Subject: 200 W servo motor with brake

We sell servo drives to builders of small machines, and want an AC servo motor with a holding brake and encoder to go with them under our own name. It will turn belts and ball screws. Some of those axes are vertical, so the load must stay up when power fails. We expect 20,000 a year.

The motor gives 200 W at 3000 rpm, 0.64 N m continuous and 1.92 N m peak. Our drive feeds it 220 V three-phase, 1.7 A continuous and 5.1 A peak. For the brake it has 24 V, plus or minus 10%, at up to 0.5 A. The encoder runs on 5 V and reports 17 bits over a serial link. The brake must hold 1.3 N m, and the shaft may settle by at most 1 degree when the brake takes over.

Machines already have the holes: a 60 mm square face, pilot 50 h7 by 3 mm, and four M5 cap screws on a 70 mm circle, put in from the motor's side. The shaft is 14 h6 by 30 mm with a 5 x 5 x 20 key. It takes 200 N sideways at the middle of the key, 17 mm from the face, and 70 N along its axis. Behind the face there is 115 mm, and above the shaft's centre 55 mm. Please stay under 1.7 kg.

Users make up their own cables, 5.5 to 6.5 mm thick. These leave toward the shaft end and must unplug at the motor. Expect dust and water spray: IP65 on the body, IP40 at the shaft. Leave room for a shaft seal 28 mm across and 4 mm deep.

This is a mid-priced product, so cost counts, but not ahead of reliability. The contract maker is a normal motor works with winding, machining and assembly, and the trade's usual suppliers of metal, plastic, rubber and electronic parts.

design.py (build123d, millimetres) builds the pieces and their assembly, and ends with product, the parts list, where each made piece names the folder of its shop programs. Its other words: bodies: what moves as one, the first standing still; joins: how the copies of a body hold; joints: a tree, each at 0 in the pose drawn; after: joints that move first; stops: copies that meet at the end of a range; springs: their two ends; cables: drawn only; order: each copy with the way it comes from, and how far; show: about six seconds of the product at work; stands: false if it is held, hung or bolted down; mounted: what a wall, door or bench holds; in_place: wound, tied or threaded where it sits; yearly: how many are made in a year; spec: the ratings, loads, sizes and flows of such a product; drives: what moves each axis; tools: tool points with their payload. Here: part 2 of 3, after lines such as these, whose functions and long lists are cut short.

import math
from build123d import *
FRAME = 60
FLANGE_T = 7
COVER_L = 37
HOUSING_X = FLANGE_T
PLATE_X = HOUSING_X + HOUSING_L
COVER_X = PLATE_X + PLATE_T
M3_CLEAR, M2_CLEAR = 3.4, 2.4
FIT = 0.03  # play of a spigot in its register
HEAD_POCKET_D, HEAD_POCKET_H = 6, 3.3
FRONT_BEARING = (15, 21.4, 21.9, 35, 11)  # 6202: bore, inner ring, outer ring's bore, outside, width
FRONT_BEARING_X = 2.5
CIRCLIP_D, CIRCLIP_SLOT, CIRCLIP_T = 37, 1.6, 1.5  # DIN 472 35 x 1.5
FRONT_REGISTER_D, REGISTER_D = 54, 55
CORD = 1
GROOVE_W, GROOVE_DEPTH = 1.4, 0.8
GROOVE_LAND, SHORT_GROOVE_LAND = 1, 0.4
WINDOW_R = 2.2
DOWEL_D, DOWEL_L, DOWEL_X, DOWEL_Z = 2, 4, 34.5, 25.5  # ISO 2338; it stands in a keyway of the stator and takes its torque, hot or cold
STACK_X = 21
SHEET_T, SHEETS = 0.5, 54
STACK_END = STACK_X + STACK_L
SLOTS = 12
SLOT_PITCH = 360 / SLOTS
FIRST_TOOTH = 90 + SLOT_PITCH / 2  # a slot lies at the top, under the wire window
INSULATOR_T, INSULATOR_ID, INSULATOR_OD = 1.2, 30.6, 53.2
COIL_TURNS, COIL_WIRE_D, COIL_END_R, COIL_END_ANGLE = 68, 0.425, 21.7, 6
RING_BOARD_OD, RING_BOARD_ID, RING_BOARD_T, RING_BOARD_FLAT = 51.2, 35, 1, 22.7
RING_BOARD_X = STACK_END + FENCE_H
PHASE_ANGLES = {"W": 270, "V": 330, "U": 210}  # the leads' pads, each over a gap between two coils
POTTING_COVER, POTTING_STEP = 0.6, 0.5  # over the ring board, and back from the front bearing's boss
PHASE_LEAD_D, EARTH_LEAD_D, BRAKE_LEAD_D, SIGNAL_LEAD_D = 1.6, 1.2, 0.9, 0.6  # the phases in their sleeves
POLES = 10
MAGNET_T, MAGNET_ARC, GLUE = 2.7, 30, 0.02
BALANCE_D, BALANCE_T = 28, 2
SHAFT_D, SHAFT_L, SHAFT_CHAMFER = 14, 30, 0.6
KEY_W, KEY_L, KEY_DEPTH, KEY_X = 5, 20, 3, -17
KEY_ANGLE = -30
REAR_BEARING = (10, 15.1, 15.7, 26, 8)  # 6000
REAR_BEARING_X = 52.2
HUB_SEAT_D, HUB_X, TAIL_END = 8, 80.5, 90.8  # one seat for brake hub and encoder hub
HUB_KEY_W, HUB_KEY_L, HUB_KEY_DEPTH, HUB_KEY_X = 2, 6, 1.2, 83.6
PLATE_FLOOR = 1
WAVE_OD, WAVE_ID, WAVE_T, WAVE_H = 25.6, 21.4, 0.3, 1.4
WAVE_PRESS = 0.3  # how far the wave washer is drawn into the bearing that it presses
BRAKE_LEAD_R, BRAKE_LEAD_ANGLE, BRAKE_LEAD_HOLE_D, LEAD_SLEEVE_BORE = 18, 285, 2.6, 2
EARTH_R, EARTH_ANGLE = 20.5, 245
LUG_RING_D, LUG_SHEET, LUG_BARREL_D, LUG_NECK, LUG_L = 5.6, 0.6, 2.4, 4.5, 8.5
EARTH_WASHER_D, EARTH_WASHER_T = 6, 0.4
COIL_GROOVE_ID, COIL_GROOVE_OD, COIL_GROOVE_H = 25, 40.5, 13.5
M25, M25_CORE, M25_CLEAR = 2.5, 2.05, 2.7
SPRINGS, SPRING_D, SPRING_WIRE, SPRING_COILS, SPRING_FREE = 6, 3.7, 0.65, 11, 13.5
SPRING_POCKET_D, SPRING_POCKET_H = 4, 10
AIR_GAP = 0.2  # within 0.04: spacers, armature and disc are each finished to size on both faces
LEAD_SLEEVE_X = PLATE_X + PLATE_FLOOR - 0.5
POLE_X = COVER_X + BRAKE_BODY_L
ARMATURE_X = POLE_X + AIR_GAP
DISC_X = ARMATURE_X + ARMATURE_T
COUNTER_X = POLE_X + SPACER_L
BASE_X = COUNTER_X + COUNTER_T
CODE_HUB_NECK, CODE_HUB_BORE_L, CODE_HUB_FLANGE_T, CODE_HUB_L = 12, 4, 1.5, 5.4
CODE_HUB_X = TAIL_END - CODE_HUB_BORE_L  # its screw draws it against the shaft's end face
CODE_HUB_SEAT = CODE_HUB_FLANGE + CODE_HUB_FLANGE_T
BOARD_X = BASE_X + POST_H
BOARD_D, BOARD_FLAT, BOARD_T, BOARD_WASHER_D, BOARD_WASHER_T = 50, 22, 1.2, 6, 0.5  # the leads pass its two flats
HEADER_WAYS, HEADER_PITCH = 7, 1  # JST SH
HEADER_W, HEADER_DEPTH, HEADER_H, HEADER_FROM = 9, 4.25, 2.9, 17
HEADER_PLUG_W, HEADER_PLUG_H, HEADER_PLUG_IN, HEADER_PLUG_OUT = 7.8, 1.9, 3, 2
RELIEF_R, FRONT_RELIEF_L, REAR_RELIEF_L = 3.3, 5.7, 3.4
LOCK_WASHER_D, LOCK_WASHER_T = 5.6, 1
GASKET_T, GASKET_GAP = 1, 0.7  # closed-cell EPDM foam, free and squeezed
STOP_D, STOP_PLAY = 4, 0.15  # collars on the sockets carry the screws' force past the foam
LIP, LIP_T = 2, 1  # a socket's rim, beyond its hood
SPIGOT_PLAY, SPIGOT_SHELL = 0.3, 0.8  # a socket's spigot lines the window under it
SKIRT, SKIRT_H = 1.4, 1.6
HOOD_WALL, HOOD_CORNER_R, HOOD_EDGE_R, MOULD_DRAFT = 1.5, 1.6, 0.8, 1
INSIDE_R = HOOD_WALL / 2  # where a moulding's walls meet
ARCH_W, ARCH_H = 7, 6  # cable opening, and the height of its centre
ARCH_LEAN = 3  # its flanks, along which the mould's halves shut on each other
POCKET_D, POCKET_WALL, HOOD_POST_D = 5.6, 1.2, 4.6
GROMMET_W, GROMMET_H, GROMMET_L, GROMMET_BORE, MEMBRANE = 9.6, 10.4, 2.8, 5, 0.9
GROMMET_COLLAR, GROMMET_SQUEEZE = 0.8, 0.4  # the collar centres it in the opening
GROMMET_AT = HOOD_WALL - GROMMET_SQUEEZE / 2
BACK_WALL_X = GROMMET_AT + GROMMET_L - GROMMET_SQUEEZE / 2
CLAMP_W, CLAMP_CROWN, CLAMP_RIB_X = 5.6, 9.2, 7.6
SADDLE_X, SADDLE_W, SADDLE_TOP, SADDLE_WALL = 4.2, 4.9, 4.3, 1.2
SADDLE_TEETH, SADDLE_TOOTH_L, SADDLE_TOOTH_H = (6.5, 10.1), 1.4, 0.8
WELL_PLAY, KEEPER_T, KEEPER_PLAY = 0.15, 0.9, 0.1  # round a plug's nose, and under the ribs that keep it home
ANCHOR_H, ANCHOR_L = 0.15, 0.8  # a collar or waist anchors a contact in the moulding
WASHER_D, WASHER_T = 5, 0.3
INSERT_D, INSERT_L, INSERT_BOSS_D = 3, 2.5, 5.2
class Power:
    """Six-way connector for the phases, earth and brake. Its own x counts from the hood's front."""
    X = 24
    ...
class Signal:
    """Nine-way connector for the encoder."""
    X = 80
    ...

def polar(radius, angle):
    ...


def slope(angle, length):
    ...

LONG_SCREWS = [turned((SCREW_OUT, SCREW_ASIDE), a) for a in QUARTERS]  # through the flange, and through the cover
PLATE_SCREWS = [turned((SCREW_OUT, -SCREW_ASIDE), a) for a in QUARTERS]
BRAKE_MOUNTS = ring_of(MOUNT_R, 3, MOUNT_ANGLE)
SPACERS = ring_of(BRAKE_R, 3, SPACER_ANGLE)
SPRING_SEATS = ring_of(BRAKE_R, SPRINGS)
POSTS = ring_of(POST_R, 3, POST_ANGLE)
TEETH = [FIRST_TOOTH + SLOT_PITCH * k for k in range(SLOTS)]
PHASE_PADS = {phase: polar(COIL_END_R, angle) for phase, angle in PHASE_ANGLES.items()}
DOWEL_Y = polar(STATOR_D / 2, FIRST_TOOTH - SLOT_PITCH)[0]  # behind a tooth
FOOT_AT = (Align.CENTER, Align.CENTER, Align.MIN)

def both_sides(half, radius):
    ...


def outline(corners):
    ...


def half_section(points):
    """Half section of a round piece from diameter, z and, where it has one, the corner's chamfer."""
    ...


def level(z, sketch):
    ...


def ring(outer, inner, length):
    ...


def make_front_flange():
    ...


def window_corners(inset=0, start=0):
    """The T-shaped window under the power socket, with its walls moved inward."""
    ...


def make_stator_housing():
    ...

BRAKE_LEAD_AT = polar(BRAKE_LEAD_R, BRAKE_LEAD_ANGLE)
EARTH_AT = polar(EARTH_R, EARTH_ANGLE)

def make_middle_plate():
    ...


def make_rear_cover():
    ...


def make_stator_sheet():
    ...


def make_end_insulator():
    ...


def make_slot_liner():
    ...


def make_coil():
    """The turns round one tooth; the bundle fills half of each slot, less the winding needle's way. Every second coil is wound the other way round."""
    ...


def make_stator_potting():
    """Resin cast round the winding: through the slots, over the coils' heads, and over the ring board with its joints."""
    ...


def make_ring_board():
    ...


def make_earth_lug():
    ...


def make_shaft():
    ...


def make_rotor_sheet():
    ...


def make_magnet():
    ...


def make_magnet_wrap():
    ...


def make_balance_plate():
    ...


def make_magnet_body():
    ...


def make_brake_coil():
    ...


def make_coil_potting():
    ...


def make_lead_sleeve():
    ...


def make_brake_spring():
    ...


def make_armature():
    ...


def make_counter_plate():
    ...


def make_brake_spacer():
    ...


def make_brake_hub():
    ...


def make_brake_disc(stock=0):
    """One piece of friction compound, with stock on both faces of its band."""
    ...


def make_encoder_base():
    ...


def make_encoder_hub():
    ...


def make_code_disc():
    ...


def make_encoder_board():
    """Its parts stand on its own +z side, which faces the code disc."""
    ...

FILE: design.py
def make_encoder_header():
    with BuildPart() as header:
        Box(HEADER_W, HEADER_DEPTH, HEADER_H, align=(Align.CENTER, Align.MIN, Align.MIN))
        with Locations((0, HEADER_DEPTH - HEADER_PLUG_IN, 0)):
            add(make_harness_plug(HEADER_PLUG_W - 2 * FIT), mode=Mode.SUBTRACT)
    return header.part


def make_harness_plug(width=HEADER_PLUG_W):
    low = (HEADER_H - HEADER_PLUG_H) / 2
    with BuildPart() as plug:
        with Locations((0, 0, low)):
            Box(width, HEADER_PLUG_IN, HEADER_PLUG_H, align=(Align.CENTER, Align.MIN, Align.MIN))
        with Locations((0, 0, low + HEADER_PLUG_H)):  # a rib keys it
            Box(HEADER_PLUG_W / 3, HEADER_PLUG_IN, low / 2, align=(Align.CENTER, Align.MIN, Align.MIN))
        with Locations((0, HEADER_PLUG_IN, 0.1)):
            Box(HEADER_W, HEADER_PLUG_OUT, HEADER_H - 0.1, align=(Align.CENTER, Align.MIN, Align.MIN))
    return plug.part


# ---- Connectors
def hood_plan(c, grow=0, narrow=0, rounded=True):
    """A hood from above: a nose that flares to the full width. grow moves all sides out, narrow only the flanks in."""
    front, rear, radius = -grow, c.LENGTH + grow, max(HOOD_CORNER_R + grow, 0.5)
    nose, half = c.NOSE_HALF + grow - narrow, c.HALF + grow - narrow
    with BuildSketch() as plan:
        with BuildLine():
            Polyline((c.FLARE[0], nose), (front, nose), (front, -nose), (c.FLARE[0], -nose))
            Polyline((c.FLARE[1], -half), (rear, -half), (rear, half), (c.FLARE[1], half))
            middle = sum(c.FLARE) / 2
            for side in (-1, 1):
                Bezier((c.FLARE[0], side * nose), (middle, side * nose), (middle, side * half), (c.FLARE[1], side * half))
        make_face()
        if rounded:
            ends = plan.vertices().group_by(Axis.X)
            fillet(ends[0] + ends[-1], radius)
    return plan.sketch


def hood_form(c, wall=0, below=0):
    """A hood's body, or with wall the room inside it: drafted flanks, 45 degree shoulders, and a roof that slopes over the nose."""
    shoulder, over = c.SHOULDER - slope(22.5, wall), max(c.TOP, c.NOSE_TOP) + 0.5
    grow = lambda z: -wall - slope(MOULD_DRAFT, z)
    with BuildPart() as form:
        loft([level(z, hood_plan(c, grow(height), narrow, rounded=not wall))
              for z, height, narrow in ((-below, -below, 0), (shoulder, shoulder, 0), (over - wall, over, over - wall - shoulder))], ruled=True)
        with BuildSketch(Plane.XZ):
            with BuildLine():
                Polyline((-1, c.NOSE_TOP - wall), (-1, over + 1), (c.LENGTH + 1, over + 1), (c.LENGTH + 1, c.TOP - wall), (c.NOSE_END, c.TOP - wall))
                TangentArc((c.NOSE_END, c.TOP - wall), (-1, c.NOSE_TOP - wall), tangent=(-1, 0))
            make_face()
        extrude(amount=c.HALF + 1, both=True, mode=Mode.SUBTRACT)
    return form.part


def screw_pockets(c, grow=0, below=0):
    """The recesses for the screw heads, open to the nearest wall."""
    with BuildPart() as pockets:
        for (x, y), floor in zip(c.SCREWS, c.POCKET_FLOORS):
            way = math.copysign(90, y) if y else 0
            with BuildSketch(Plane.XY.offset(floor - below)):
                with Locations(Vector(x, y) + Vector(*polar(POCKET_D / 2, way))):
                    SlotCenterToCenter(POCKET_D, POCKET_D + 2 * grow, rotation=way)
            extrude(amount=c.TOP, taper=-MOULD_DRAFT)
    return pockets.part


def cable_arch(width=ARCH_W, wall_x=0, height=ARCH_H, before=SKIRT + 1, lean=ARCH_LEAN):
    """A cable's way through the wall that starts at wall_x, open at the bottom; its flanks are tangent to its crown."""
    half, rise = polar(width / 2, lean)
    foot = half + slope(lean, height + rise + 1)
    with BuildPart() as arch:
        with BuildSketch(Plane.YZ.offset(wall_x - before)):
            with BuildLine():
                Polyline((-half, height + rise), (-foot, -1), (foot, -1), (half, height + rise))
                ThreePointArc((half, height + rise), (0, height + width / 2), (-half, height + rise))
            make_face()
        extrude(amount=before + HOOD_WALL + 1)
    return arch.part


def clamp_wall(c, x, foot, screws=()):
    """A wall across the hood, whose arch presses on the cable, with bosses for the plug's screws."""
    with BuildPart() as wall:
        with BuildSketch(Plane.XY.offset(foot)) as plan:
            with Locations((x + HOOD_WALL / 2, 0)):
                Rectangle(HOOD_WALL, 2 * c.HALF)
            if screws:
                with Locations(*screws):
                    Circle(c.PLUG_BOSS_D / 2)
                fillet(plan.vertices(Select.LAST).filter_by(lambda v: x - FIT < v.X < x + HOOD_WALL + FIT), INSIDE_R)
        extrude(amount=c.NOSE_TOP, taper=-MOULD_DRAFT / 2)
        if screws:
            fillet(wall.edges().group_by(Axis.Z)[0], c.ROOT_R / 2)
        add(cable_arch(CLAMP_W, x, CLAMP_CROWN - GASKET_GAP - CLAMP_W / 2, 1, 2 * MOULD_DRAFT), mode=Mode.SUBTRACT)
    return wall.part


def pocket_walls(c):
    """The plastic round and under the screw pockets."""
    with BuildPart() as walls:
        add(screw_pockets(c, POCKET_WALL, HOOD_WALL))
        if c.ROOT_R:
            fillet(walls.edges().filter_by(Plane.XY).filter_by_position(Axis.Z, 0, c.SHOULDER), INSIDE_R)
    return walls.part


def plug_keepers(c):
    """Two ribs that keep the plug down."""
    with BuildPart() as keepers:
        with BuildSketch(Plane.XY.offset(c.PLUG_TOP - GASKET_GAP + KEEPER_PLAY)):
            with Locations(*[(c.KEEPER[0], side * (c.KEEPER[1] + c.HALF / 2)) for side in (-1, 1)]):
                RectangleRounded(KEEPER_T, c.HALF, KEEPER_T / 3)
        extrude(amount=c.TOP, taper=-MOULD_DRAFT / 2)
    return keepers.part


def hood_room(c, below=1):
    """What the mould's core forms: the room, less screw bosses, the clamp's walls and the ribs that keep the plug down."""
    tray = SADDLE_TOP - GASKET_GAP
    with BuildPart() as room:
        add(hood_form(c, HOOD_WALL, below))
        creases = lambda: [e for e in room.edges() if e.bounding_box().max.Z > 0 and sharp(room.part, e)]
        fillet([e for e in creases() if e.bounding_box().size.X > 0.5], HOOD_WALL)  # along the shoulders
        fillet(creases(), INSIDE_R)  # round both end walls
        back_wall = clamp_wall(c, BACK_WALL_X, 0)  # it also squeezes the grommet against the hood's front
        for feature in (pocket_walls(c), back_wall, clamp_wall(c, CLAMP_RIB_X, tray, c.PLUG_SCREWS), plug_keepers(c)):
            add(feature, mode=Mode.SUBTRACT)
            if c.ROOT_R:
                fillet([e for e in room.edges(Select.NEW) if e.bounding_box().max.Z > c.SHOULDER], c.ROOT_R)
        for (x, y), floor in zip(c.SCREWS, c.POCKET_FLOORS):
            way = math.copysign(90, y) if y else 0
            with BuildSketch():
                with Locations(Vector(x, y) + Vector(*polar(1.5, way))):
                    SlotCenterToCenter(3, HOOD_POST_D, rotation=way)
            extrude(amount=floor, taper=-MOULD_DRAFT, mode=Mode.SUBTRACT)
        for x, y in c.PLUG_SCREWS:
            with Locations((x, y, tray)):
                Cylinder(c.PLUG_HOLE_D / 2, c.PLUG_HOLE_H, align=FOOT_AT)
    return room.part


def hood_skin(c):
    with BuildPart() as skin:
        add(hood_form(c))
        fillet([e for e in skin.edges() if e.bounding_box().min.Z > c.SHOULDER - 0.01 and sharp(skin.part, e)], HOOD_EDGE_R)
        loft([hood_plan(c, SKIRT), level(SKIRT_H, hood_plan(c, SKIRT - slope(2 * MOULD_DRAFT, SKIRT_H)))])
    return skin.part


def sharp(solid, edge):
    a, b = [f.normal_at(edge @ 0.5) for f in solid.faces() if any(edge.is_same(e) for e in f.edges())]
    return a.get_angle(b) > 10


def hood_screw_holes(c):
    with BuildPart() as holes:
        for place, floor in zip(c.SCREWS, c.POCKET_FLOORS):
            with Locations(place):
                Cone(M2_CLEAR / 2 + 0.05, M2_CLEAR / 2 - 0.05, floor, align=FOOT_AT)
    return holes.part


def make_hood(c):
    with BuildPart() as hood:
        add(hood_skin(c))
        add(hood_room(c), mode=Mode.SUBTRACT)
        add(screw_pockets(c), mode=Mode.SUBTRACT)
        add(cable_arch(), mode=Mode.SUBTRACT)
        add(hood_screw_holes(c), mode=Mode.SUBTRACT)
    return hood.part


def make_power_hood():
    return make_hood(Power)


def make_encoder_hood():
    return make_hood(Signal)


def pin_set(c):
    """The pins as they stand in a socket's mould."""
    pin = make_signal_pin()
    return [Pos(x, y, c.PIN_FOOT) * pin for x, y in c.PINS]


def sleeve_set(c):
    sleeve = make_sleeve(c)
    return [Pos(x, y, c.PLUG_FOOT + c.SLEEVE_RECESS) * sleeve for x, y in c.PINS]


def noses(c, grow=0):
    """The plug's noses from above: a wall round each group of contacts."""
    with BuildSketch() as plan:
        for chain in c.NOSES:
            for a, b in zip(chain, chain[1:]):
                with Locations((Vector(*a) + Vector(*b)) / 2):
                    SlotCenterToCenter(math.dist(a, b), 2 * (c.NOSE_R + grow), rotation=math.degrees(math.atan2(b[1] - a[1], b[0] - a[0])))
    return plan.sketch


def saddle_teeth():
    with BuildPart() as teeth:
        with BuildSketch(Plane.XZ):
            with Locations(*[(x, SADDLE_TOP) for x in SADDLE_TEETH]):
                Trapezoid(SADDLE_TOOTH_L, SADDLE_TOOTH_H, 60, align=(Align.CENTER, Align.MIN))
        extrude(amount=SADDLE_W / 2 - 0.2, both=True)
    return teeth.part


def hood_stops(c, grow=0):
    with BuildSketch() as stops:
        for place, d in zip(c.SCREWS, c.STOPS):
            with Locations(place):
                Circle(d / 2 + grow)
    return stops.sketch


def socket_rim(c):
    """What both sockets have: the rim, and on it the hood's stops, the saddle and the wells round the pins. z counts from the rim's top."""
    with BuildPart() as rim:
        extrude(hood_plan(c, LIP), amount=LIP_T, dir=(0, 0, -1))
        extrude(hood_stops(c), amount=GASKET_GAP)
        with BuildSketch():
            with Locations((SADDLE_X, 0)):
                Rectangle(c.SADDLE_END - SADDLE_X, SADDLE_W, align=(Align.MIN, Align.CENTER))
        extrude(amount=SADDLE_TOP, taper=MOULD_DRAFT)
        extrude(noses(c, WELL_PLAY + c.SHROUD_T), amount=c.SHROUD_TOP, taper=MOULD_DRAFT / 2)
        extrude(level(c.FLOOR, noses(c, WELL_PLAY)), amount=c.SHROUD_TOP - c.FLOOR, taper=-MOULD_DRAFT / 2, mode=Mode.SUBTRACT)
    return rim.part


def make_power_socket():
    c, bottom = Power, -LIP_T - Power.PAD_H
    seat, mouth = bottom - GASKET_GAP, bottom - GASKET_GAP - c.SPIGOT_L
    with BuildPart() as socket:
        add(socket_rim(c))
        with BuildSketch(Plane.XY.offset(-LIP_T)):
            add(outline(both_sides(c.FOOT, 1.5)))
            with Locations(c.SCREWS[2]):
                Circle(INSERT_BOSS_D / 2)
        extrude(amount=-c.PAD_H)
        with BuildSketch(Plane.XY.offset(bottom)):  # stops under the screws
            with Locations(*c.SCREWS[:2], *c.FOOT_SCREWS):
                Circle(STOP_D / 2)
        extrude(amount=-GASKET_GAP)
        with BuildSketch(Plane.XY.offset(bottom)):  # its spigot lines the housing's window
            add(outline(window_corners(SPIGOT_PLAY / 2)))
            add(outline(window_corners(SPIGOT_PLAY / 2 + SPIGOT_SHELL)), mode=Mode.SUBTRACT)
        extrude(amount=mouth - bottom)
        with BuildSketch(Plane.XY.offset(bottom)):
            with Locations((c.CORING[0], 0)):
                RectangleRounded(*c.CORING[1:], 1.5)
        extrude(amount=-bottom - HOOD_WALL, taper=MOULD_DRAFT, mode=Mode.SUBTRACT)
        with BuildSketch(Plane.XY.offset(seat)):
            with Locations(*c.SCREWS[:2], *c.FOOT_SCREWS):
                Circle(M2_CLEAR / 2)
        extrude(amount=GASKET_GAP - seat, mode=Mode.SUBTRACT)
        with Locations((*c.SCREWS[2], GASKET_GAP - INSERT_L)):  # blind, so that no water gets in under the hood
            Cylinder(INSERT_D / 2, INSERT_L, align=FOOT_AT, mode=Mode.SUBTRACT)
        with Locations(*[(x, y, bottom) for x, y in c.PINS]):  # each crimp barrel lies in a cell of its own
            Cylinder(c.CELL_D / 2, c.BARREL_TOP - bottom, align=FOOT_AT, mode=Mode.SUBTRACT)
            Cylinder((c.PIN_D + c.PIN_FLOAT) / 2, c.FLOOR - bottom, align=FOOT_AT, mode=Mode.SUBTRACT)
    return socket.part


def saddle_coring():
    c = Signal
    with BuildPart() as pocket:
        with BuildSketch(Plane.XY.offset(-LIP_T)):
            with Locations((SADDLE_X + SADDLE_WALL, 0)):
                RectangleRounded(c.SADDLE_END - SADDLE_X - 2 * SADDLE_WALL, SADDLE_W - 2 * SADDLE_WALL, 0.5, align=(Align.MIN, Align.CENTER))
        extrude(amount=LIP_T + SADDLE_TOP - SADDLE_WALL, taper=MOULD_DRAFT)
    return pocket.part


def make_encoder_socket():
    c = Signal
    with BuildPart() as socket:
        add(socket_rim(c))
        add(saddle_teeth())
        add(saddle_coring(), mode=Mode.SUBTRACT)
        with BuildSketch(Plane.XY.offset(-LIP_T)):  # stops under the screws
            with Locations(*c.SCREWS, *c.FOOT_SCREWS):
                Circle(STOP_D / 2)
        extrude(amount=-GASKET_GAP)
        with BuildSketch(Plane.XY.offset(-LIP_T)):  # its spigot, in the cover's window
            with Locations((c.WINDOW_X, 0)):
                RectangleRounded(*[size - SPIGOT_PLAY for size in c.WINDOW], WINDOW_R)
        extrude(amount=LIP_T - c.PIN_SEAT_T, taper=3 * MOULD_DRAFT)
        with BuildSketch(Plane.XY.offset(GASKET_GAP)):
            with Locations(*c.SCREWS, *c.FOOT_SCREWS):
                Circle(M2_CLEAR / 2)
        extrude(amount=-2 * GASKET_GAP - LIP_T, mode=Mode.SUBTRACT)
        add(pin_set(c), mode=Mode.SUBTRACT)
    return socket.part


def sleeve_rooms(c):
    """The room of each sleeve contact, with the recesses at its ends."""
    with BuildPart() as rooms:
        with Locations(*[(x, y, c.PLUG_FOOT) for x, y in c.PINS]):
            Cylinder(c.SLEEVE_D / 2, c.PLUG_TOP - c.PLUG_FOOT, align=FOOT_AT)
        with Locations(*[(x, y, (c.PLUG_FOOT + c.PLUG_TOP - ANCHOR_L) / 2) for x, y in c.PINS]):  # what grips the waists
            add(ring(c.SLEEVE_D, c.SLEEVE_D - 2 * ANCHOR_H, ANCHOR_L), mode=Mode.SUBTRACT)
    return rooms.part


def plug_underside():
    """Corners under the power plug's plate, from the saddle up the ramp to the deck."""
    c = Power
    shift = slope(math.degrees(math.atan2(c.PLUG_TOP - SADDLE_TOP, c.RAMP[1] - c.RAMP[0])) / 2, c.PLATE_T)
    return [(c.RAMP[0] + shift, SADDLE_TOP - c.PLATE_T), (c.RAMP[1] + shift, c.PLUG_TOP - c.PLATE_T)]


def make_power_plug():
    c, (tray, deck) = Power, plug_underside()
    rear, half = c.MAINS[0][0] + c.NOSE_R + WELL_PLAY, c.MAINS[0][1] + c.NOSE_R + WELL_PLAY
    with BuildPart() as plug:
        with BuildSketch(Plane.XZ):
            Polygon((c.TRAY_X, tray[1]), tray, deck, (rear, deck[1]), (rear, c.PLUG_TOP), (c.RAMP[1], c.PLUG_TOP), (c.RAMP[0], SADDLE_TOP), (c.TRAY_X, SADDLE_TOP), align=None)
        extrude(amount=half, both=True)
        plan = [(c.TRAY_X, c.TRAY_HALF), (c.RAMP[0] - 0.5, c.TRAY_HALF), (c.RAMP[0] - 0.5, c.RAMP_HALF), (c.DECK_X, c.RAMP_HALF), (c.DECK_X, half), (rear, half)]
        extrude(outline(both_sides(plan, 0.5)), amount=c.PLUG_TOP, dir=(0, 0, 1), mode=Mode.INTERSECT)
        extrude(level(deck[1], noses(c)), amount=deck[1] - c.PLUG_FOOT, dir=(0, 0, -1), taper=MOULD_DRAFT / 2)
        add(saddle_teeth())
        with Locations(*c.PLUG_SCREWS):
            Cylinder(M2_CLEAR / 2, SADDLE_TOP, align=FOOT_AT, mode=Mode.SUBTRACT)
        add(sleeve_rooms(c), mode=Mode.SUBTRACT)
    return plug.part


def make_encoder_plug():
    c = Signal
    with BuildPart() as plug:
        extrude(level(c.PLUG_TOP, noses(c)), amount=c.PLUG_TOP, dir=(0, 0, -1), taper=MOULD_DRAFT / 2)
        add(sleeve_rooms(c), mode=Mode.SUBTRACT)
    return plug.part


def make_hood_gasket(c):
    """A frame under the hood's wall and the grommet; the socket's stops and saddle keep it in place."""
    with BuildSketch() as window:
        add(hood_plan(c, -HOOD_WALL))
        with Locations((SADDLE_X - STOP_PLAY, 0)):
            Rectangle(c.LENGTH, 2 * c.HALF, align=(Align.MIN, Align.CENTER), mode=Mode.INTERSECT)
        add(hood_stops(c, STOP_PLAY))
    with BuildPart() as gasket:
        with BuildSketch():
            add(hood_plan(c, SKIRT))
            add(window.sketch, mode=Mode.SUBTRACT)
        extrude(amount=GASKET_T)
    return gasket.part


def make_power_gasket():
    return make_hood_gasket(Power)


def make_encoder_gasket():
    return make_hood_gasket(Signal)


def make_foot_gasket():
    c, hole = Power, STOP_D / 2 + STOP_PLAY
    rear, half = c.WINDOW[-1][0], c.FOOT_SCREWS[0][1] + hole
    with BuildPart() as gasket:
        with BuildSketch():
            add(outline(both_sides(c.FOOT, 1.5)))
            with Locations((rear, 0)):
                RectangleRounded(rear - c.SCREWS[0][0] + 1, 2 * half, 1, align=(Align.MAX, Align.CENTER), mode=Mode.SUBTRACT)
            with Locations(*c.SCREWS[:2]):
                Circle(hole, mode=Mode.SUBTRACT)
        extrude(amount=GASKET_T)
    return gasket.part


def make_grommet():
    """Lies behind the cable opening; the user's cable pierces its membrane. Built flat, with its y up."""
    with BuildPart() as grommet:
        with BuildSketch() as face:
            Rectangle(GROMMET_W, GROMMET_H, align=(Align.CENTER, Align.MIN))
            fillet(face.vertices().group_by(Axis.Y)[-1], 1)
        extrude(amount=GROMMET_L)
        with Locations((0, ARCH_H, -GROMMET_COLLAR)):
            Cylinder(ARCH_W / 2, GROMMET_COLLAR, align=FOOT_AT)
            Cylinder(GROMMET_BORE / 2, GROMMET_COLLAR + GROMMET_L - MEMBRANE, align=FOOT_AT, mode=Mode.SUBTRACT)
    return grommet.part


def make_pin_contact(lead=0):
    """Crimped to its lead and pushed into its cell, where the barb at its foot bites."""
    c = Power
    tip, wire, barb = c.PIN_TOP + lead - c.PIN_FOOT, c.BARREL_D - 0.7, c.CELL_D + c.BARB_BITE
    with BuildPart() as pin:
        revolve(half_section([(0, c.BARREL_L - 0.4), (wire, c.BARREL_L - 0.4), (wire, 0), (barb, 0), (barb, c.BARB_LAND), (c.BARREL_D, c.BARB_L),
                              (c.BARREL_D, c.BARREL_L, 0.1), (c.PIN_D, c.BARREL_L), (c.PIN_D, tip, 0.3 * c.PIN_D), (0, tip)]), Axis.Z)
    return pin.part


def make_earth_pin():
    return make_pin_contact(Power.EARTH_LEAD)


def make_signal_pin():
    c = Signal
    low, tip, collar = -c.PIN_FOOT - (c.PIN_SEAT_T + ANCHOR_L) / 2, c.PIN_TOP - c.PIN_FOOT, c.PIN_D + 2 * ANCHOR_H
    with BuildPart() as pin:
        revolve(half_section([(0, 0), (c.PIN_D, 0), (c.PIN_D, low), (collar, low), (collar, low + ANCHOR_L), (c.PIN_D, low + ANCHOR_L),
                              (c.PIN_D, tip, 0.3 * c.PIN_D), (0, tip)]), Axis.Z)
    return pin.part


def make_sleeve(c):
    length, waist = c.PLUG_TOP - c.PLUG_FOOT - 2 * c.SLEEVE_RECESS, c.SLEEVE_D - 2 * ANCHOR_H
    low = (length - ANCHOR_L) / 2
    with BuildPart() as sleeve:
        revolve(half_section([(c.PIN_D, 0, 0.2 * c.PIN_D), (c.SLEEVE_D, 0), (c.SLEEVE_D, low), (waist, low), (waist, low + ANCHOR_L), (c.SLEEVE_D, low + ANCHOR_L),
                              (c.SLEEVE_D, length), (c.PIN_D, length)]), Axis.Z)
    return sleeve.part


def make_sleeve_contact():
    return make_sleeve(Power)


def make_signal_sleeve():
    return make_sleeve(Signal)


# ---- Standard parts
def make_screw(d, length, head_d, head_h, drive):
    """Head on z = 0, shank toward -z: a cap or button head with a hexagon socket, or a pan head with a cross."""
    with BuildPart() as screw:
        Cylinder(head_d / 2, head_h, align=FOOT_AT)
        fillet(screw.edges().group_by(Axis.Z)[-1], {"cap": 0.1 * d, "pan": 0.55 * head_h, "button": 0.8 * head_h}[drive])
        with BuildSketch(Plane.XY.offset(head_h)):
            if drive == "pan":
                Rectangle(d, d / 4)
                Rectangle(d / 4, d)
            else:
                RegularPolygon(d / 2 - (0.25 if drive == "cap" else 0.5), 6, major_radius=False)
        extrude(amount=-0.55 * head_h, mode=Mode.SUBTRACT)
        revolve(half_section([(0, 0), (0, -length), (d, -length, 0.12 * d), (d, 0)]), Axis.Z)
    return screw.part


def make_tapping_screw():
    """ST2.2 x 6.5 with a pan head and a point."""
    with BuildPart() as screw:
        add(make_screw(2.2, 4.7, 4.2, 1.8, "pan"))
        with Locations((0, 0, -6.5)):
            Cone(0.2, 1.1, 2.1, align=FOOT_AT)
    return screw.part


def make_dowel():
    with BuildPart() as dowel:
        Cylinder(DOWEL_D / 2, DOWEL_L, align=FOOT_AT)
        chamfer(dowel.edges().filter_by(GeomType.CIRCLE), 0.1 * DOWEL_D)
    return dowel.part


def make_inner_ring(bearing):
    bore, outer, gap, _, width = bearing
    with BuildPart() as inner:
        revolve(half_section([(bore, 0, 0.3), (outer, 0), (outer, width), (bore, width, 0.3)]), Axis.Z)
        with Locations((0, 0, width / 2)):  # the raceway
            Torus(gap / 2 + 1, width / 4 + FIT, mode=Mode.SUBTRACT)
    return inner.part


def make_outer_ring(bearing):
    _, _, bore, outer, width = bearing
    with BuildPart() as race:
        revolve(half_section([(bore, 0), (outer, 0, 0.3), (outer, width, 0.3), (bore, width)]), Axis.Z)
        with Locations((0, 0, width / 2)):  # the row of balls
            Torus(bore / 2 + 1, width / 4)
    return race.part


def make_circlip():
    width, lug, hole, gap, outer = 3.4, 5.4, 2.5, 6.8, CIRCLIP_D / 2
    reach, across = outer - lug + hole, gap / 2 + hole
    turn = math.asin(across / reach)
    with BuildPart() as clip:
        with BuildSketch() as flat:
            Circle(outer + width)
            with Locations((0, -0.2 * width)):
                Circle(outer - 0.8 * width, mode=Mode.SUBTRACT)
            with Locations(Location((0, 0, 0), (0, 0, math.degrees(turn)))):
                with Locations((-gap / 4, -outer)):
                    Rectangle(2 * hole + gap / 2, 2 * lug)
            mirror(about=Plane.YZ)
            Circle(outer, mode=Mode.INTERSECT)
            Rectangle(gap, 2 * outer, align=(Align.CENTER, Align.MAX), mode=Mode.SUBTRACT)
            fillet(flat.vertices(), 0.2 * width)
            with Locations(*[(side * across, -reach * math.cos(turn)) for side in (-1, 1)]):
                Circle(hole / 2, mode=Mode.SUBTRACT)
        extrude(amount=CIRCLIP_T)
    return clip.part


def make_wave_washer():
    wave = (WAVE_H + WAVE_PRESS - WAVE_T) / 2
    edges = [Edge.make_spline([(*polar(d / 2, a), wave + polar(wave, 3 * a)[0]) for a in range(0, 360, 10)], periodic=True) for d in (WAVE_ID, WAVE_OD)]
    with BuildPart() as washer:
        extrude(Face.make_surface_from_curves(*edges), amount=WAVE_T, dir=(0, 0, 1))
    return washer.part


def make_key(width, length):
    with BuildPart() as key:
        with BuildSketch():
            SlotOverall(length, width)
        extrude(amount=width)
        chamfer(key.edges().group_by(Axis.Z)[0] + key.edges().group_by(Axis.Z)[-1], 0.06 * width)
    return key.part


def make_insert():
    with BuildPart() as insert:
        revolve(half_section([(2, 0), (2, -INSERT_L), (INSERT_D, -INSERT_L), (INSERT_D, 0)]), Axis.Z)
    return insert.part


def make_o_ring(register):
    with BuildPart() as seal:
        Torus((register - CORD) / 2, CORD / 2)
    return seal.part


# ---- Places
AXIS = Location(Plane((0, 0, FRAME / 2), x_dir=(0, 1, 0), z_dir=(1, 0, 0)))


def at(station, across=(0, 0), spin=0, forward=False):
    """On the shaft's axis or beside it; forward turns a piece's own z toward the shaft end."""
    return AXIS * Location((*across, station), (0, 0, spin)) * Rotation(180 * forward, 0, 0)


def keyed(station, d, depth):
    return at(station, spin=KEY_ANGLE) * Location((d / 2 - depth, 0, 0), (0, 90, 0))


def on(c, z, place=(0, 0)):
    """On a connector, z above the top of its socket's rim."""
    return Location((c.X + place[0], place[1], FRAME / 2 + c.SOCKET_Z + z))


BOARD_PLACE = at(BOARD_X + BOARD_T, spin=180, forward=True)
HEADER_PLACE = BOARD_PLACE * Location((-HEADER_FROM, 0, BOARD_T), (0, 0, 90))
EARTH_SPIN = EARTH_ANGLE - 90
GASKET_SINK = (GASKET_T - GASKET_GAP) / 2
HOOD_SEATS = [on(c, GASKET_GAP + floor, p) for c in (Power, Signal) for p, floor in zip(c.SCREWS, c.POCKET_FLOORS)]
ON_WASHER = Location((0, 0, WASHER_T))
EARTH_PIN = Power.MAINS[3]

if __name__ == "__main__":
    stator_sheet, rotor_sheet, insulator, liner, coil = make_stator_sheet(), make_rotor_sheet(), make_end_insulator(), make_slot_liner(), make_coil()
    magnet, balance_plate, spring, spacer = make_magnet(), make_balance_plate(), make_brake_spring(), make_brake_spacer()
    o_ring, encoder_gasket, grommet = make_o_ring(REGISTER_D), make_encoder_gasket(), make_grommet()
    pin, sleeve, signal_pin, signal_sleeve = make_pin_contact(), make_sleeve_contact(), make_signal_pin(), make_signal_sleeve()
    cap_10, cap_12 = (make_screw(3, length, 5.5, 3, "cap") for length in (10, 12))
    pan_5, pan_6, pan_8, pan_10, pan_12 = (make_screw(2, length, 4, 1.6, "pan") for length in (5, 6, 8, 10, 12))
    button_5, button_6 = (make_screw(3, length, 5.7, 1.65, "button") for length in (5, 6))
    cover_screw, plug_screw = make_screw(3, 40, 5.6, 2.4, "pan"), make_tapping_screw()
    small_button, spacer_screw = make_screw(M25, 10, 4.7, 1.4, "button"), make_screw(M25, 16, 5, 2.1, "pan")
    lock_washer, board_washer, washer = ring(LOCK_WASHER_D, 3.1, LOCK_WASHER_T), ring(BOARD_WASHER_D, M25_CLEAR, BOARD_WASHER_T), ring(WASHER_D, 2.2, WASHER_T)
    cover_seat = COVER_X + COVER_L - REAR_RELIEF_L
    coil_floor, earth_seat = POLE_X - COIL_GROOVE_H, PLATE_X + PLATE_FLOOR - LUG_SHEET - EARTH_WASHER_T
    assembly = Compound(children=[
        at(0) * make_front_flange(),  # Front flange-1
        at(HOUSING_X) * make_stator_housing(),  # Stator housing-1
        at(PLATE_X) * make_middle_plate(),  # Middle plate-1
        at(COVER_X) * make_rear_cover(),  # Rear cover-1
        *[at(HEAD_POCKET_H, p, forward=True) * cap_10 for p in LONG_SCREWS],  # Flange screw
        *[at(COVER_X, p) * cap_12 for p in PLATE_SCREWS],  # Plate screw
        *[at(cover_seat, p) * lock_washer for p in LONG_SCREWS],  # Lock washer
        *[at(cover_seat + LOCK_WASHER_T, p) * cover_screw for p in LONG_SCREWS],  # Cover screw
        at(FLANGE_T + GROOVE_LAND + GROOVE_W / 2) * make_o_ring(FRONT_REGISTER_D),  # Flange O-ring-1
        at(PLATE_X - SHORT_GROOVE_LAND - GROOVE_W / 2) * o_ring,  # Plate O-ring-1
        at(COVER_X + GROOVE_LAND + GROOVE_W / 2) * o_ring,  # Plate O-ring-2
        at(FRONT_BEARING_X) * make_outer_ring(FRONT_BEARING),  # Front bearing outer ring-1
        at(FRONT_BEARING_X) * make_inner_ring(FRONT_BEARING),  # Front bearing inner ring-1
        at(FRONT_BEARING_X + FRONT_BEARING[4]) * make_circlip(),  # Circlip-1
        at(REAR_BEARING_X) * make_outer_ring(REAR_BEARING),  # Rear bearing outer ring-1
        at(REAR_BEARING_X) * make_inner_ring(REAR_BEARING),  # Rear bearing inner ring-1
        at(REAR_BEARING_X + REAR_BEARING[4] - WAVE_PRESS) * make_wave_washer(),  # Wave washer-1
        *[at(STACK_X + k * SHEET_T, spin=FIRST_TOOTH) * stator_sheet for k in range(SHEETS)],  # Stator sheet
        at(STACK_X, spin=FIRST_TOOTH, forward=True) * insulator,  # End insulator-1
        at(STACK_END, spin=FIRST_TOOTH) * insulator,  # End insulator-2
        *[at(STACK_X - INSULATOR_T, spin=a + SLOT_PITCH / 2) * liner for a in TEETH],  # Slot liner
        *[at(STACK_X, spin=a) * coil for a in TEETH],  # Stator coil
        at(STACK_X) * make_stator_potting(),  # Stator potting-1
        at(RING_BOARD_X) * make_ring_board(),  # Ring board-1
        Location((DOWEL_X, DOWEL_Y, FRAME / 2 + DOWEL_Z)) * make_dowel(),  # Stator dowel-1
        at(PLATE_X + PLATE_FLOOR, EARTH_AT, EARTH_SPIN, True) * make_earth_lug(),  # Earth lug-1
        at(earth_seat, EARTH_AT) * ring(EARTH_WASHER_D, 3.2, EARTH_WASHER_T),  # Earth washer-1
        at(earth_seat, EARTH_AT, forward=True) * button_5,  # Earth screw-1
        at(0, spin=KEY_ANGLE) * make_shaft(),  # Shaft-1
        keyed(KEY_X, SHAFT_D, KEY_DEPTH) * make_key(KEY_W, KEY_L),  # Shaft key-1
        *[at(x) * balance_plate for x in (STACK_X - BALANCE_T, STACK_END)],  # Balance plate
        *[at(STACK_X + k * SHEET_T) * rotor_sheet for k in range(SHEETS)],  # Rotor sheet
        *[at(STACK_X, spin=(k + 0.5) * 360 / POLES - MAGNET_ARC / 2) * magnet for k in range(POLES)],  # Rotor magnet
        at(STACK_X) * make_magnet_wrap(),  # Magnet wrap-1
        at(COVER_X) * make_magnet_body(),  # Brake magnet body-1
        at(coil_floor) * make_brake_coil(),  # Brake coil-1
        at(coil_floor) * make_coil_potting(),  # Coil potting-1
        at(LEAD_SLEEVE_X, BRAKE_LEAD_AT) * make_lead_sleeve(),  # Lead sleeve-1
        *[at(POLE_X - SPRING_POCKET_H, p) * spring for p in SPRING_SEATS],  # Brake spring

        at(ARMATURE_X) * make_armature(),  # Brake armature-1
        *[at(POLE_X, p) * spacer for p in SPACERS],  # Brake spacer
        keyed(HUB_KEY_X, HUB_SEAT_D, HUB_KEY_DEPTH) * make_key(HUB_KEY_W, HUB_KEY_L),  # Hub key-1
        at(HUB_X, spin=KEY_ANGLE) * make_brake_hub(),  # Brake hub-1
        at(DISC_X, spin=KEY_ANGLE) * make_brake_disc(),  # Brake disc-1
        at(COUNTER_X) * make_counter_plate(),  # Counter plate-1
        *[at(PLATE_X + PLATE_FLOOR, p, forward=True) * small_button for p in BRAKE_MOUNTS],  # Brake screw
        *[at(BASE_X, p) * spacer_screw for p in SPACERS],  # Spacer screw
        at(BASE_X) * make_encoder_base(),  # Encoder base-1
        at(CODE_HUB_X) * make_encoder_hub(),  # Encoder hub-1
        at(CODE_HUB_X + CODE_HUB_SEAT) * make_code_disc(),  # Code disc-1
        at(CODE_HUB_X + CODE_HUB_L) * button_6,  # Hub screw-1
        BOARD_PLACE * make_encoder_board(),  # Encoder board-1
        HEADER_PLACE * make_encoder_header(),  # Encoder header-1
        HEADER_PLACE * Location((0, HEADER_DEPTH - HEADER_PLUG_IN, 0)) * make_harness_plug(),  # Harness plug-1
        *[at(BOARD_X + BOARD_T, p) * board_washer for p in POSTS],  # Board washer
        *[at(BOARD_X + BOARD_T + BOARD_WASHER_T, p) * small_button for p in POSTS],  # Board screw
        on(Power, -LIP_T - Power.PAD_H - GASKET_GAP - GASKET_SINK) * make_foot_gasket(),  # Foot gasket-1
        on(Power, 0) * make_power_socket(),  # Power socket-1
        on(Power, GASKET_GAP, Power.SCREWS[2]) * make_insert(),  # Threaded insert-1
        on(Power, 0) * make_power_plug(),  # Power plug-1
        *[on(Power, SADDLE_TOP - Power.PLATE_T, p) * Rotation(180, 0, 0) * plug_screw for p in Power.PLUG_SCREWS],  # Plug screw
        on(Power, -GASKET_SINK) * make_power_gasket(),  # Power gasket-1
        on(Power, GASKET_GAP) * make_power_hood(),  # Power hood-1
        *[on(Signal, z - GASKET_SINK) * encoder_gasket for z in (-LIP_T - GASKET_GAP, 0)],  # Encoder gasket
        on(Signal, 0) * make_encoder_socket(),  # Encoder socket-1
        on(Signal, 0) * make_encoder_plug(),  # Encoder plug-1
        on(Signal, GASKET_GAP) * make_encoder_hood(),  # Encoder hood-1
        *[on(c, GASKET_GAP, (GROMMET_AT, 0)) * Location(Plane.YZ) * grommet for c in (Power, Signal)],  # Cable grommet
        *[on(Power, Power.PIN_FOOT, p) * pin for p in Power.PINS if p != EARTH_PIN],  # Pin contact
        on(Power, Power.PIN_FOOT, EARTH_PIN) * make_earth_pin(),  # Earth pin-1
        *[on(Power, Power.PLUG_FOOT + Power.SLEEVE_RECESS, p) * sleeve for p in Power.PINS],  # Sleeve contact
        *[on(Signal, Signal.PIN_FOOT, p) * signal_pin for p in Signal.PINS],  # Signal pin
        *[on(Signal, Signal.SLEEVE_RECESS, p) * signal_sleeve for p in Signal.PINS],  # Signal sleeve
        *[on(Power, 0, p) * pan_6 for p in Power.FOOT_SCREWS],  # Power socket screw
        *[on(Signal, 0, p) * pan_5 for p in Signal.FOOT_SCREWS],  # Encoder socket screw
        *[seat * washer for seat in HOOD_SEATS],  # Sealing washer
        *[seat * ON_WASHER * pan_12 for seat in HOOD_SEATS[:2]],  # Power hood screw
        HOOD_SEATS[2] * ON_WASHER * pan_8,  # Rear hood screw-1
        *[seat * ON_WASHER * pan_10 for seat in HOOD_SEATS[3:]],  # Encoder hood screw
    ])


def made(folder, material, finish):
    return {"folder": folder, "material": material, "finish": finish}


def bought(name, material, finish, grams, **more):
    return {"bought": name, "material": material, "finish": finish, "grams": grams, **more}


def copies(piece, count, first=1):
    return [f"{piece}-{k}" for k in range(first, first + count)]


def put(pieces, way, travel=40):
    return {"put": [pieces] if isinstance(pieces, str) else pieces, "from": way, "travel": travel}


def spot(station, across):
    return [station, across[0], FRAME / 2 + across[1]]


FRONT, REAR, UP, DOWN, SIDE = [-1, 0, 0], [1, 0, 0], [0, 0, 1], [0, 0, -1], [0, 1, 0]
KEY_WAY = [0, *polar(1, KEY_ANGLE)]
STATOR_SHEETS, ROTOR_SHEETS = copies("Stator sheet", SHEETS), copies("Rotor sheet", SHEETS)
COILS, LINERS, MAGNETS = copies("Stator coil", SLOTS), copies("Slot liner", SLOTS), copies("Rotor magnet", POLES)
POWER_PINS, POWER_SLEEVES = [*copies("Pin contact", len(Power.PINS) - 1), "Earth pin-1"], copies("Sleeve contact", len(Power.PINS))
SIGNAL_PINS, SIGNAL_SLEEVES = copies("Signal pin", len(Signal.PINS)), copies("Signal sleeve", len(Signal.PINS))
HOOD_PLASTIC = "#232326 plastic"
THREAD_LOCKED = [("Flange screw", 4, "Stator housing-1"), ("Plate screw", 4, "Stator housing-1"), ("Brake screw", 3, "Brake magnet body-1"),
                 ("Spacer screw", 3, "Brake magnet body-1"), ("Hub screw", 1, "Shaft-1")]


def cable(d, colour, corners):
    """A wire along corners (station, across, level), each of which it rounds as widely as its legs allow."""
    points = [Vector(x, y, FRAME / 2 + z) for x, y, z in corners]
    legs = [b - a for a, b in zip(points, points[1:])]
    needs = [0, *[slope(a.get_angle(b) / 2, 1) for a, b in zip(legs, legs[1:])], 0]
    radii = [leg.length / (needs[k] + needs[k + 1]) for k, leg in enumerate(legs)]
    marks = [(points[0], legs[0])]
    for k, corner in enumerate(points[1:-1]):
        reach = min(radii[k], radii[k + 1]) * needs[k + 1]
        marks += [(corner - legs[k].normalized() * reach, legs[k]), (corner + legs[k + 1].normalized() * reach, legs[k + 1])]
    marks.append((points[-1], legs[-1]))
    apart = [mark for k, mark in enumerate(marks) if k == 0 or (mark[0] - marks[k - 1][0]).length > 0.3]
    return {"d": d, "finish": f"{colour} plastic", "through": [["frame", list(p), list(way.normalized())] for p, way in apart]}


def out_of_pin(c, number, drop):
    x, y = c.PINS[number - 1]
    return [(c.X + x, y, c.SOCKET_Z + c.PIN_FOOT - z) for z in (0, drop)]


def round_the_boss(station, radius, start, end):
    count = math.ceil(abs(end - start) / 25)
    return [(station, *polar(radius, start + (end - start) * k / count)) for k in range(count + 1)]


# The six power leads pass the plate's spigot side by side. Their arcs round the bearing's boss give the slack to push their pins into the socket.
LEAD_X, BRAKE_LEAD_X, OUTER_LANE = PLATE_X - 1.4, RING_BOARD_X + RING_BOARD_T + POTTING_COVER + 0.6, 24


def phase_lead(number, phase, colour, bends, radius):
    side, pad = (1, PHASE_ANGLES[phase] - 360) if Power.PINS[number - 1][1] > 0 else (-1, PHASE_ANGLES[phase])
    end = [(LEAD_X, *polar(COIL_END_R + 0.2, pad + 7 * side)), (RING_BOARD_X + RING_BOARD_T + 0.6, *PHASE_PADS[phase])]
    way = [(x, side * y, z) for x, y, z in bends]
    return cable(PHASE_LEAD_D, colour, [*out_of_pin(Power, number, 2.2), *way, *round_the_boss(LEAD_X, radius, 90 - 38 * side, pad + 24 * side), *end])


def earth_lead():
    station = PLATE_X + PLATE_FLOOR - LUG_BARREL_D / 2
    barrel = [(station, *map(sum, zip(EARTH_AT, polar(reach, EARTH_SPIN)))) for reach in (LUG_L + 3, LUG_L)]
    return cable(EARTH_LEAD_D, "#9bb520", [*out_of_pin(Power, 4, 2.3), (LEAD_X, -1.9, 23.3), *round_the_boss(LEAD_X, OUTER_LANE, 120, 190), *barrel])


def brake_lead(number, colour):
    side = 0.5 if Power.PINS[number - 1][1] > 0 else -0.5
    pin, foot = out_of_pin(Power, number, 2.8)
    down = [pin, foot, (pin[0] + 5.6, side, foot[2]), (STACK_END + 2.8, side, foot[2]), (BRAKE_LEAD_X, side, 24.3), (BRAKE_LEAD_X, side, BRAKE_LEAD_R - 0.3 + side)]
    into_sleeve = [(x, *polar(BRAKE_LEAD_R + side, BRAKE_LEAD_ANGLE + before)) for x, before in ((BRAKE_LEAD_X, 11), (BRAKE_LEAD_X, 0), (POLE_X - COIL_GROOVE_H, 0))]
    return cable(BRAKE_LEAD_D, colour, [*down, *round_the_boss(BRAKE_LEAD_X, BRAKE_LEAD_R + side, 65, BRAKE_LEAD_ANGLE - 325), *into_sleeve])


def signal_lead(way, number, colour):
    """A flat loop between board and cover, far from all that turns, gives the slack to plug the harness in while the cover is off."""
    pin, foot = out_of_pin(Signal, number, 1.2)
    lane, mouth, aside = BOARD_X + BOARD_T + 1.1, BOARD_X - HEADER_H / 2, ((HEADER_WAYS - 1) / 2 - way) * HEADER_PITCH
    back = HEADER_FROM + HEADER_DEPTH + HEADER_PLUG_OUT
    turn = back + (lane - mouth) / 2
    loop = [(pin[1], 22.6), (pin[1], 14), (aside - 4.5, 2), (aside - 4.5, aside - 12), (10 - aside, aside - 12), (10 - aside, aside), (turn, aside)]
    return cable(SIGNAL_LEAD_D, colour, [pin, foot, *[(lane, y, z) for y, z in loop], (mouth, turn, aside), (mouth, back, aside)])


INNER_BENDS = [(55.4, 1.9, 23.7), (LEAD_X, 3.6, 18.9)]
SIGNAL_LEADS = [(1, "red"), (2, "black"), (3, "blue"), (4, "white"), (7, "green"), (8, "orange"), (9, "grey")]

product = {
    "name": "AC servo motor 200 W, 60 mm frame, with holding brake",
    "yearly": 20000,
    "pieces": {
        "Front flange": made("front_flange", "aluminium A380", "aluminium"),
        "Stator housing": made("stator_housing", "aluminium 6063-T6", "#18181a paint"),
        "Middle plate": made("middle_plate", "aluminium A380", "aluminium"),
        "Rear cover": made("rear_cover", "aluminium A380", "#1b1b1f paint"),
        "Stator sheet": made("stator_sheet", "electrical steel M400-50A", "steel"),
        "End insulator": made("end_insulator", "PA6-GF30 V0", "white plastic"),
        "Ring board": made("ring_board", "FR4", "green plastic"),
        "Shaft": made("shaft", "steel C45", "bright steel"),
        "Rotor sheet": made("rotor_sheet", "electrical steel M400-50A", "steel"),
        "Balance plate": made("balance_plate", "brass C260", "brass"),
        "Brake magnet body": made("magnet_body", "sintered steel", "steel"),
        "Brake spring": made("brake_spring", "spring steel", "steel"),
        "Brake armature": made("armature", "steel DC01", "zinc steel"),
        "Brake spacer": made("brake_spacer", "cold-heading steel C10C", "zinc steel"),
        "Brake hub": made("brake_hub", "sintered steel", "steel"),
        "Brake disc": made("brake_disc", "bakelite", "#4a3a2c plastic"),
        "Counter plate": made("counter_plate", "steel DC01", "zinc steel"),
        "Encoder base": made("encoder_base", "PBT-GF30", "black plastic"),
        "Encoder hub": made("encoder_hub", "aluminium 6061-T6", "aluminium"),
        "Encoder board": made("encoder_board", "FR4", "green plastic"),
        "Power socket": made("power_socket", "PBT-GF30 V0", HOOD_PLASTIC),
        "Power plug": made("power_plug", "PBT-GF30 V0", HOOD_PLASTIC),
        "Power hood": made("power_hood", "PBT-GF30 V0", HOOD_PLASTIC),
        "Encoder socket": made("encoder_socket", "PBT-GF30 V0", HOOD_PLASTIC),
        "Encoder plug": made("encoder_plug", "PBT-GF30 V0", HOOD_PLASTIC),
        "Encoder hood": made("encoder_hood", "PBT-GF30 V0", HOOD_PLASTIC),
        "Foot gasket": made("foot_gasket", "foam", "black rubber"),
        "Power gasket": made("power_gasket", "foam", "black rubber"),
        "Encoder gasket": made("encoder_gasket", "foam", "black rubber"),
        "Cable grommet": made("grommet", "rubber NBR", "black rubber"),
        "Stator coil": bought(f"enamelled copper wire {COIL_WIRE_D} mm, {COIL_TURNS} turns, 220 V motor winding", "copper", "copper", 6.7),
        "Slot liner": bought("polyester slot insulation film 0.25 mm, class B, from the reel", "PET", "white plastic", 0.28, flexible=True),
        "Stator potting": bought("silica-filled epoxy potting resin", "epoxy resin", "#3a3a3c plastic", 16),
        "Rotor magnet": bought("NdFeB arc magnet N45SH, R14.2 x R11.5 x 27, 30 degrees", "neodymium", "nickel", 3.7),
        "Magnet wrap": bought("resin-impregnated glass banding tape 0.3 mm", "glass fibre tape", "#c9b56e plastic", 1.3),
        "Brake coil": bought("enamelled copper wire 0.212 mm, 1490 turns, taped, brake coil 24 V 7.7 W", "copper", "copper", 49),  # only its wire is bought, and wound on a former
        "Coil potting": bought("epoxy potting resin", "epoxy resin", "black plastic", 2),
        "Lead sleeve": bought("polyester insulating tube 2 x 0.3", "PET", "white plastic", 0.03),
        "Code disc": bought("reflective code disc 26 mm, chromium on glass", "glass", "chrome", 1),
        "Encoder header": bought("JST SH header SM07B-SRSS-TB", "PA6", "white plastic", 0.15),
        "Harness plug": bought("JST SH plug SHR-07V-S with crimp contacts", "PBT-GF30", "white plastic", 0.1),
        "Pin contact": bought("crimp pin contact 1 mm, barbed, 250 V 7.5 A", "brass", "gold", 0.06),
        "Earth pin": bought("leading crimp pin contact 1 mm, barbed, for protective earth", "brass", "gold", 0.07),
        "Sleeve contact": bought("socket contact for 1 mm pin with solder cup, 250 V 7.5 A", "brass", "gold", 0.07),
        "Signal pin": bought("pin contact 0.6 mm with solder tail, 50 V 3 A", "brass", "gold", 0.02),
        "Signal sleeve": bought("socket contact for 0.6 mm pin with solder cup, 50 V 3 A", "brass", "gold", 0.02),
        "Earth lug": bought("bare crimp ring terminal M3, 0.5 mm2, for protective earth", "copper", "tin", 0.2),
        "Front bearing outer ring": {"bought": "BEARING 6202"},  # ordered as 6202-2RS; its seals close the gap round the shaft
        "Front bearing inner ring": {"bought": "BEARING 6202"},
        "Rear bearing outer ring": {"bought": "BEARING 6000"},
        "Rear bearing inner ring": {"bought": "BEARING 6000"},
        "Circlip": bought("bore circlip DIN 472 35 x 1.5, groove 37 x 1.6", "spring steel", "blackened spring steel", 3.3, flexible=True),
        "Wave washer": bought("wave spring washer for bearing 6000, 25.6 x 21.4 x 0.3, free height 2.6, 40 N at 1.4", "spring steel", "bright steel", 0.4, flexible=True),
        "Shaft key": bought("parallel key DIN6885 A 5 x 5 x 20, steel C45", "steel C45", "bright steel", 3.7),
        "Hub key": bought("parallel key DIN6885 A 2 x 2 x 6, steel C45", "steel C45", "bright steel", 0.2),
        "Stator dowel": {"bought": "ISO2338 2x4"},
        "Flange O-ring": {"bought": "ORING 52x1"},
        "Plate O-ring": {"bought": "ORING 53x1"},
        "Flange screw": {"bought": "ISO4762 M3x10", "finish": "nickel"},
        "Plate screw": {"bought": "ISO4762 M3x12", "finish": "nickel"},
        "Cover screw": bought("cross-recess pan head screw DIN 7985, M3 x 40", "steel", "blackened steel", 2.4,
                              threads=[{"male": True, "d": 3, "pitch": 0.5, "from": [0, 0, 0], "to": [0, 0, -40]}]),
        "Lock washer": bought("spring lock washer M3, DIN 7980, 3.1 x 5.6 x 1", "spring steel", "blackened steel", 0.1),
        "Brake screw": {"bought": "ISO7380 M2.5x10"},
        "Spacer screw": {"bought": "ISO7045 M2.5x16"},
        "Earth washer": bought("serrated lock washer M3, DIN 6798 A, 3.2 x 6 x 0.4", "spring steel", "zinc steel", 0.06),
        "Earth screw": {"bought": "ISO7380 M3x5"},
        "Hub screw": {"bought": "ISO7380 M3x6"},
        "Board screw": {"bought": "ISO7380 M2.5x10"},
        "Board washer": {"bought": "DIN137 M2.5"},
        "Power hood screw": {"bought": "ISO7045 M2x12", "finish": "nickel"},
        "Encoder hood screw": {"bought": "ISO7045 M2x10", "finish": "nickel"},
        "Rear hood screw": {"bought": "ISO7045 M2x8", "finish": "nickel"},
        "Power socket screw": {"bought": "ISO7045 M2x6"},
        "Encoder socket screw": {"bought": "ISO7045 M2x5"},
        "Plug screw": {"bought": "TAPPING 2.2x6.5"},
        "Sealing washer": {"bought": "NYLON M2", "finish": "#2f7a66 plastic"},
        "Threaded insert": {"bought": "INSERT M2x2.5"},
    },
    "bodies": {
        "frame": ["Front flange-1"],
        "rotor": ["Shaft-1", "Shaft key-1", "Hub key-1", "Front bearing inner ring-1", "Rear bearing inner ring-1", *copies("Balance plate", 2), *ROTOR_SHEETS, *MAGNETS,
                  "Magnet wrap-1", "Brake hub-1", "Brake disc-1", "Encoder hub-1", "Code disc-1", "Hub screw-1"],
        "armature": ["Brake armature-1"],
    },
    "joins": [
        *[[sheet, "Stator housing-1", "press"] for sheet in STATOR_SHEETS],  # shrunk in
        ["Stator dowel-1", "Stator housing-1", "press"],
        *[[a, b, "glue"] for stack in (STATOR_SHEETS, ROTOR_SHEETS) for a, b in zip(stack, stack[1:])],  # bonding varnish
        ["End insulator-1", STATOR_SHEETS[0], "glue"], ["End insulator-2", STATOR_SHEETS[-1], "glue"],  # pegged on, and bonded by the potting resin
        *[[p, "Stator potting-1", "glue"] for p in [*LINERS, *COILS, *copies("End insulator", 2)]],
        *[[c, "Ring board-1", "solder"] for c in COILS],
        *[[p, "Shaft-1", "press"] for p in [*ROTOR_SHEETS, *copies("Balance plate", 2), "Front bearing inner ring-1", "Rear bearing inner ring-1", "Shaft key-1", "Hub key-1"]],
        *[[m, other, "glue"] for m in MAGNETS for other in (*copies("Balance plate", 2), "Magnet wrap-1")],
        ["Circlip-1", "Front flange-1", "snap"],
        ["Coil potting-1", "Brake magnet body-1", "glue"], ["Brake coil-1", "Coil potting-1", "glue"], ["Lead sleeve-1", "Brake magnet body-1", "glue"],
        ["Brake hub-1", "Shaft-1", "glue"],  # retaining compound; the key carries the torque
        ["Code disc-1", "Encoder hub-1", "glue"],
        *[[screw, other, "glue"] for piece, count, other in THREAD_LOCKED for screw in copies(piece, count)],  # medium thread locker
        ["Encoder header-1", "Encoder board-1", "solder"],
        ["Harness plug-1", "Encoder header-1", "press"],  # a friction lock
        ["Threaded insert-1", "Power socket-1", "press"],  # knurled, and set hot
        *[[p, "Power socket-1", "press"] for p in POWER_PINS],  # by their barbs
        *[[p, moulding, "overmould"] for contacts, moulding in ((POWER_SLEEVES, "Power plug-1"), (SIGNAL_PINS, "Encoder socket-1"), (SIGNAL_SLEEVES, "Encoder plug-1")) for p in contacts],
    ],
    "joints": [
        {"name": "shaft", "type": "hinge", "on": "frame", "moves": "rotor", "at": spot(0, (0, 0)), "axis": FRONT, "after": {"brake": AIR_GAP}},
        {"name": "brake", "type": "slide", "on": "frame", "moves": "armature", "at": spot(ARMATURE_X, (0, 0)), "axis": FRONT, "range": [0, AIR_GAP]},
    ],
    "stops": [{"joint": "brake", "at": 0, "between": ["Brake armature-1", "Brake disc-1"]},
              {"joint": "brake", "at": AIR_GAP, "between": ["Brake armature-1", "Brake magnet body-1"]}],
    "springs": [{"copy": f"Brake spring-{k + 1}", "from": ["frame", spot(POLE_X - SPRING_POCKET_H, p)], "to": ["armature", spot(ARMATURE_X, p)]} for k, p in enumerate(SPRING_SEATS)],
    "drives": [{"joint": "shaft", "by": ["Stator sheet-26", "Rotor magnet-1"], "rated": 0.64, "peak": 1.92, "speed": 3000 * 6, "brake": True}],
    "tools": [{"on": "Shaft-1", "at": spot(KEY_X, (0, 0)), "payload_kg": 20}],
    # Rails, all from the drive's cabinet, which also holds the fuses, the overload model, the stop circuit, the brake relay and its varistor:
    # 220 V three-phase, 1.7 A, 5.1 A peak: power pins 1 to 3, leads of 0.34 mm2 in glass sleeving, ring board, 12 coils in star.
    # Protective earth: power pin 4, lead of 0.34 mm2, lug on the bare middle plate.
    # 24 V DC, 0.32 A: power pins 5 and 6, leads of 0.14 mm2, brake coil.
    # 5 V DC, 0.1 A: encoder pins 1 and 2, harness, encoder board; clock on pins 3 and 4, data on 7 and 8, shield on 9.
    "cables": [
        phase_lead(1, "W", "black", [(LEAD_X, 2.2, 22.7)], OUTER_LANE), phase_lead(2, "V", "white", INNER_BENDS, COIL_END_R), phase_lead(3, "U", "red", INNER_BENDS, COIL_END_R),
        earth_lead(), brake_lead(5, "yellow"), brake_lead(6, "blue"),
        *[signal_lead(way, number, colour) for way, (number, colour) in enumerate(SIGNAL_LEADS)],
    ],
    "order": [
        {"group": "stator", "steps": [
            {"put": STATOR_SHEETS[:1]}, *[put(sheet, REAR, 10) for sheet in STATOR_SHEETS[1:]],
            put("End insulator-1", FRONT), put("End insulator-2", REAR), put(LINERS, REAR),
            {"put": COILS, "in_place": "wound"}, put("Ring board-1", REAR), {"put": ["Stator potting-1"], "in_place": "poured"}]},
        {"group": "housing", "steps": [{"put": ["Stator housing-1"]}, put("@stator", REAR, 60), put("Stator dowel-1", UP)]},
        {"group": "core", "steps": [{"put": ROTOR_SHEETS[:1]}, *[put(sheet, REAR, 10) for sheet in ROTOR_SHEETS[1:]]]},
        {"group": "rotor", "steps": [
            {"put": ["Shaft-1"]}, put("Balance plate-1", REAR, 80), put("@core", REAR, 80),
            put(MAGNETS, REAR, 80), put("Balance plate-2", REAR, 60), {"put": ["Magnet wrap-1"], "in_place": "wound"},
            put(["Rear bearing inner ring-1", "Rear bearing outer ring-1"], REAR, 50), put("Hub key-1", KEY_WAY)]},
        # The brake is stacked poles up with its disc on a mandrel, and pressed shut to be screwed; then gap, torque and release are tested.
        {"group": "brake", "steps": [
            {"put": ["Brake magnet body-1"]}, put("Lead sleeve-1", FRONT), put("Brake coil-1", REAR), {"put": ["Coil potting-1"], "in_place": "poured"},
            put(copies("Brake spacer", 3), REAR), put(copies("Brake spring", SPRINGS), REAR), put("Brake armature-1", REAR), put("Brake disc-1", REAR),
            put("Counter plate-1", REAR), put(copies("Spacer screw", 3), REAR)]},
        {"group": "plate", "steps": [
            {"put": ["Middle plate-1"]}, put("Plate O-ring-1", FRONT), put("Plate O-ring-2", REAR), put("@brake", REAR), put(copies("Brake screw", 3), FRONT),
            put("Wave washer-1", FRONT), put("Earth lug-1", FRONT), put("Earth washer-1", FRONT), put("Earth screw-1", FRONT)]},
        {"group": "board", "steps": [{"put": ["Encoder board-1"]}, put("Encoder header-1", FRONT)]},
        {"group": "power socket", "steps": [{"put": ["Power socket-1"]}, put("Threaded insert-1", UP), put(POWER_PINS, DOWN)]},
        {"group": "encoder socket", "steps": [{"put": SIGNAL_PINS}, put("Encoder socket-1", UP)]},
        {"group": "power plug", "steps": [{"put": POWER_SLEEVES}, put("Power plug-1", UP)]},
        {"group": "encoder plug", "steps": [{"put": SIGNAL_SLEEVES}, put("Encoder plug-1", UP)]},
        {"group": "cover", "steps": [{"put": ["Rear cover-1"]}, put("Encoder gasket-1", UP), put("@encoder socket", UP), put(copies("Encoder socket screw", 2), UP)]},
        {"group": "power hood", "steps": [{"put": ["Power hood-1"]}, put("Cable grommet-1", DOWN), put("@power plug", DOWN), put(copies("Plug screw", 2), DOWN)]},
        {"group": "encoder hood", "steps": [{"put": ["Encoder hood-1"]}, put("Cable grommet-2", DOWN)]},
        {"put": ["Front flange-1"]},
        put(["Front bearing outer ring-1", "Front bearing inner ring-1"], REAR), put("Circlip-1", REAR), put("Flange O-ring-1", REAR),
        put("@rotor", REAR, 60), put("@housing", REAR, 90), put(copies("Flange screw", 4), FRONT),
